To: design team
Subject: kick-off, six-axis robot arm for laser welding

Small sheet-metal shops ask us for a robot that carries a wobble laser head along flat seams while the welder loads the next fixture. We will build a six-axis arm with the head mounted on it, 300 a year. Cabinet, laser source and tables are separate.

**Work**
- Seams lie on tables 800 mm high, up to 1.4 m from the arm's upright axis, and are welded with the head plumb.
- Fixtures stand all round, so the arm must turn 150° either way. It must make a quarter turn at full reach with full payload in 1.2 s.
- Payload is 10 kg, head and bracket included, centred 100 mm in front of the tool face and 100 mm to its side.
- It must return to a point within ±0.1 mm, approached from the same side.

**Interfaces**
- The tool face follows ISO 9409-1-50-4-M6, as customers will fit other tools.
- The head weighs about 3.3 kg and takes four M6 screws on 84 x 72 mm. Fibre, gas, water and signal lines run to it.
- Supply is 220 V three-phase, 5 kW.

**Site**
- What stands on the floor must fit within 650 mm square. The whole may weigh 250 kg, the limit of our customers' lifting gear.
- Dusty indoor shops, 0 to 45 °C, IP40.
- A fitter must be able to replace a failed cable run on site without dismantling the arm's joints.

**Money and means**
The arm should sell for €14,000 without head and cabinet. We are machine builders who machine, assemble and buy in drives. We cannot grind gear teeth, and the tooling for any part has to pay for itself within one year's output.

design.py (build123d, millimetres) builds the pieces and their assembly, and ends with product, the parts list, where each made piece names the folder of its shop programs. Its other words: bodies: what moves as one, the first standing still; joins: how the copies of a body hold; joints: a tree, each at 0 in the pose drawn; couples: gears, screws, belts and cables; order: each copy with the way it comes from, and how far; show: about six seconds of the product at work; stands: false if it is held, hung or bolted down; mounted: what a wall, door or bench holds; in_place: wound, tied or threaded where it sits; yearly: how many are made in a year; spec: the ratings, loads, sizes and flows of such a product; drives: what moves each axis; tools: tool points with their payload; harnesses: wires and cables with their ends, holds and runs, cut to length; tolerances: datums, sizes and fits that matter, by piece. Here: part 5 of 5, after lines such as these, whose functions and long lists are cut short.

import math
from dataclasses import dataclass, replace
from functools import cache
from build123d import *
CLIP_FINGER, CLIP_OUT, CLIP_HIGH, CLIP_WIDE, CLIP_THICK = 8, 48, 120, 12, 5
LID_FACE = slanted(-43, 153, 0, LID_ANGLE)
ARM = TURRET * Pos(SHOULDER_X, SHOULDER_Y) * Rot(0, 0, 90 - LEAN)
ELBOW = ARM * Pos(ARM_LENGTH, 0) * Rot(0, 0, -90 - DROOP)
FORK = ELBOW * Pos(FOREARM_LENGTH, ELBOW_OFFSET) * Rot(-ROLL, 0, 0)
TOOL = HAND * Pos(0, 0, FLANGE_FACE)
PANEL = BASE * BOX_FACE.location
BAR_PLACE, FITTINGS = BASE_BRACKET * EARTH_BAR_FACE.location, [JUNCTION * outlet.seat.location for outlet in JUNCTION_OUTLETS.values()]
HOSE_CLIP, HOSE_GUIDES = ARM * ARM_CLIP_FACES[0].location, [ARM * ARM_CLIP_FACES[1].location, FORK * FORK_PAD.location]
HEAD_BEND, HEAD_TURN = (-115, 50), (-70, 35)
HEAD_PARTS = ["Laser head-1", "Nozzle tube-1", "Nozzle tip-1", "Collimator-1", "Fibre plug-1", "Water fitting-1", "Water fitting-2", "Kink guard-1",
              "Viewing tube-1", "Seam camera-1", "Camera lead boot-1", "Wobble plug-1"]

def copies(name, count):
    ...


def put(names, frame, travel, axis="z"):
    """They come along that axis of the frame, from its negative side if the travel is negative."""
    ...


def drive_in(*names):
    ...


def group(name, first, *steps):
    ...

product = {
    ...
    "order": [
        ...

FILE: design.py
        group("panel", "Connector plate-1", put("Base bracket-1", PANEL, -20), *drive_in("Base bracket screw"), put("Earth bar-1", BAR_PLACE, 20), *drive_in("Earth bar screw"),
              put(["Base socket-1", "Cable hood-1"], PANEL, 30), put("Hood gland-1", PANEL, 20), *drive_in("Socket screw"), put(copies("Socket nut", 4), PANEL, -20),
              *drive_in("Earth stud"), put("Earth lock washer-2", PANEL, -20), put("Earth nut-1", PANEL, -20),
              put(copies("Board standoff", 4), PANEL, -20), *drive_in("Standoff screw"), put("Battery board-1", PANEL, -20), *drive_in("Board screw")),
        put("@panel", PANEL, CLIP_HIGH + 30), *drive_in("Connector plate screw"),
        put("Elbow cover-1", ELBOW, -110), put("Elbow lid-1", ELBOW * LID_FACE.location, 50), put("Wrist cover-1", FORK, -30), put("Wrist cover-2", FORK, 30),
        *drive_in("Elbow cover screw", "Elbow lid screw", "Near cover screw", "Far cover screw"),
        group("tool", "Bracket top-1", put(["Tool dowel-1", "Centring boss-1"], TOOL, -20), put("Bracket bar-1", TOOL, 20), *drive_in("Bar top screw"),
              put("Bracket side-1", TOOL, 20, "x"), *drive_in("Bar side screw"), put(HEAD_PARTS, TOOL, 30, "x"), *drive_in("Head screw")),
        put("@tool", TOOL, 30), *drive_in("Tool screw"),
        put(["Hose clip-1", "Hose guide-1"], ARM, 30), put("Hose guide-2", HOSE_GUIDES[1], 30), *drive_in("Arm clip screw", "Fork clip screw"),
    ],
    "show": [
        {"move": {"axis 1": -25, "axis 2": -14, "axis 3": 14, "axis 4": 8}, "seconds": 1},
        {"move": {"axis 1": 10, "axis 6": HEAD_TURN[1]}, "seconds": 1.5, "steady": True},
        {"move": {"axis 2": 12, "axis 3": 20, "axis 4": 60, "axis 5": 30, "axis 6": HEAD_TURN[0]}, "seconds": 1},
        {"move": {"axis 1": 145, "axis 2": -25, "axis 3": 32, "axis 4": 8, "axis 5": -7, "axis 6": 0}, "seconds": 1.5},
        {"move": {f"axis {k}": 0 for k in range(1, 7)}, "seconds": 1.5},
    ],
    "stands": False,
    "mounted": [*copies("Stool foot", 4), *copies("Floor anchor", 4)],
    "spec": {"grams": 192000, "volts": 220, "watts": 5000, "ip": 40, "celsius": [0, 45], "mates": [["Tool flange-1", "PCD 50"]]},
}
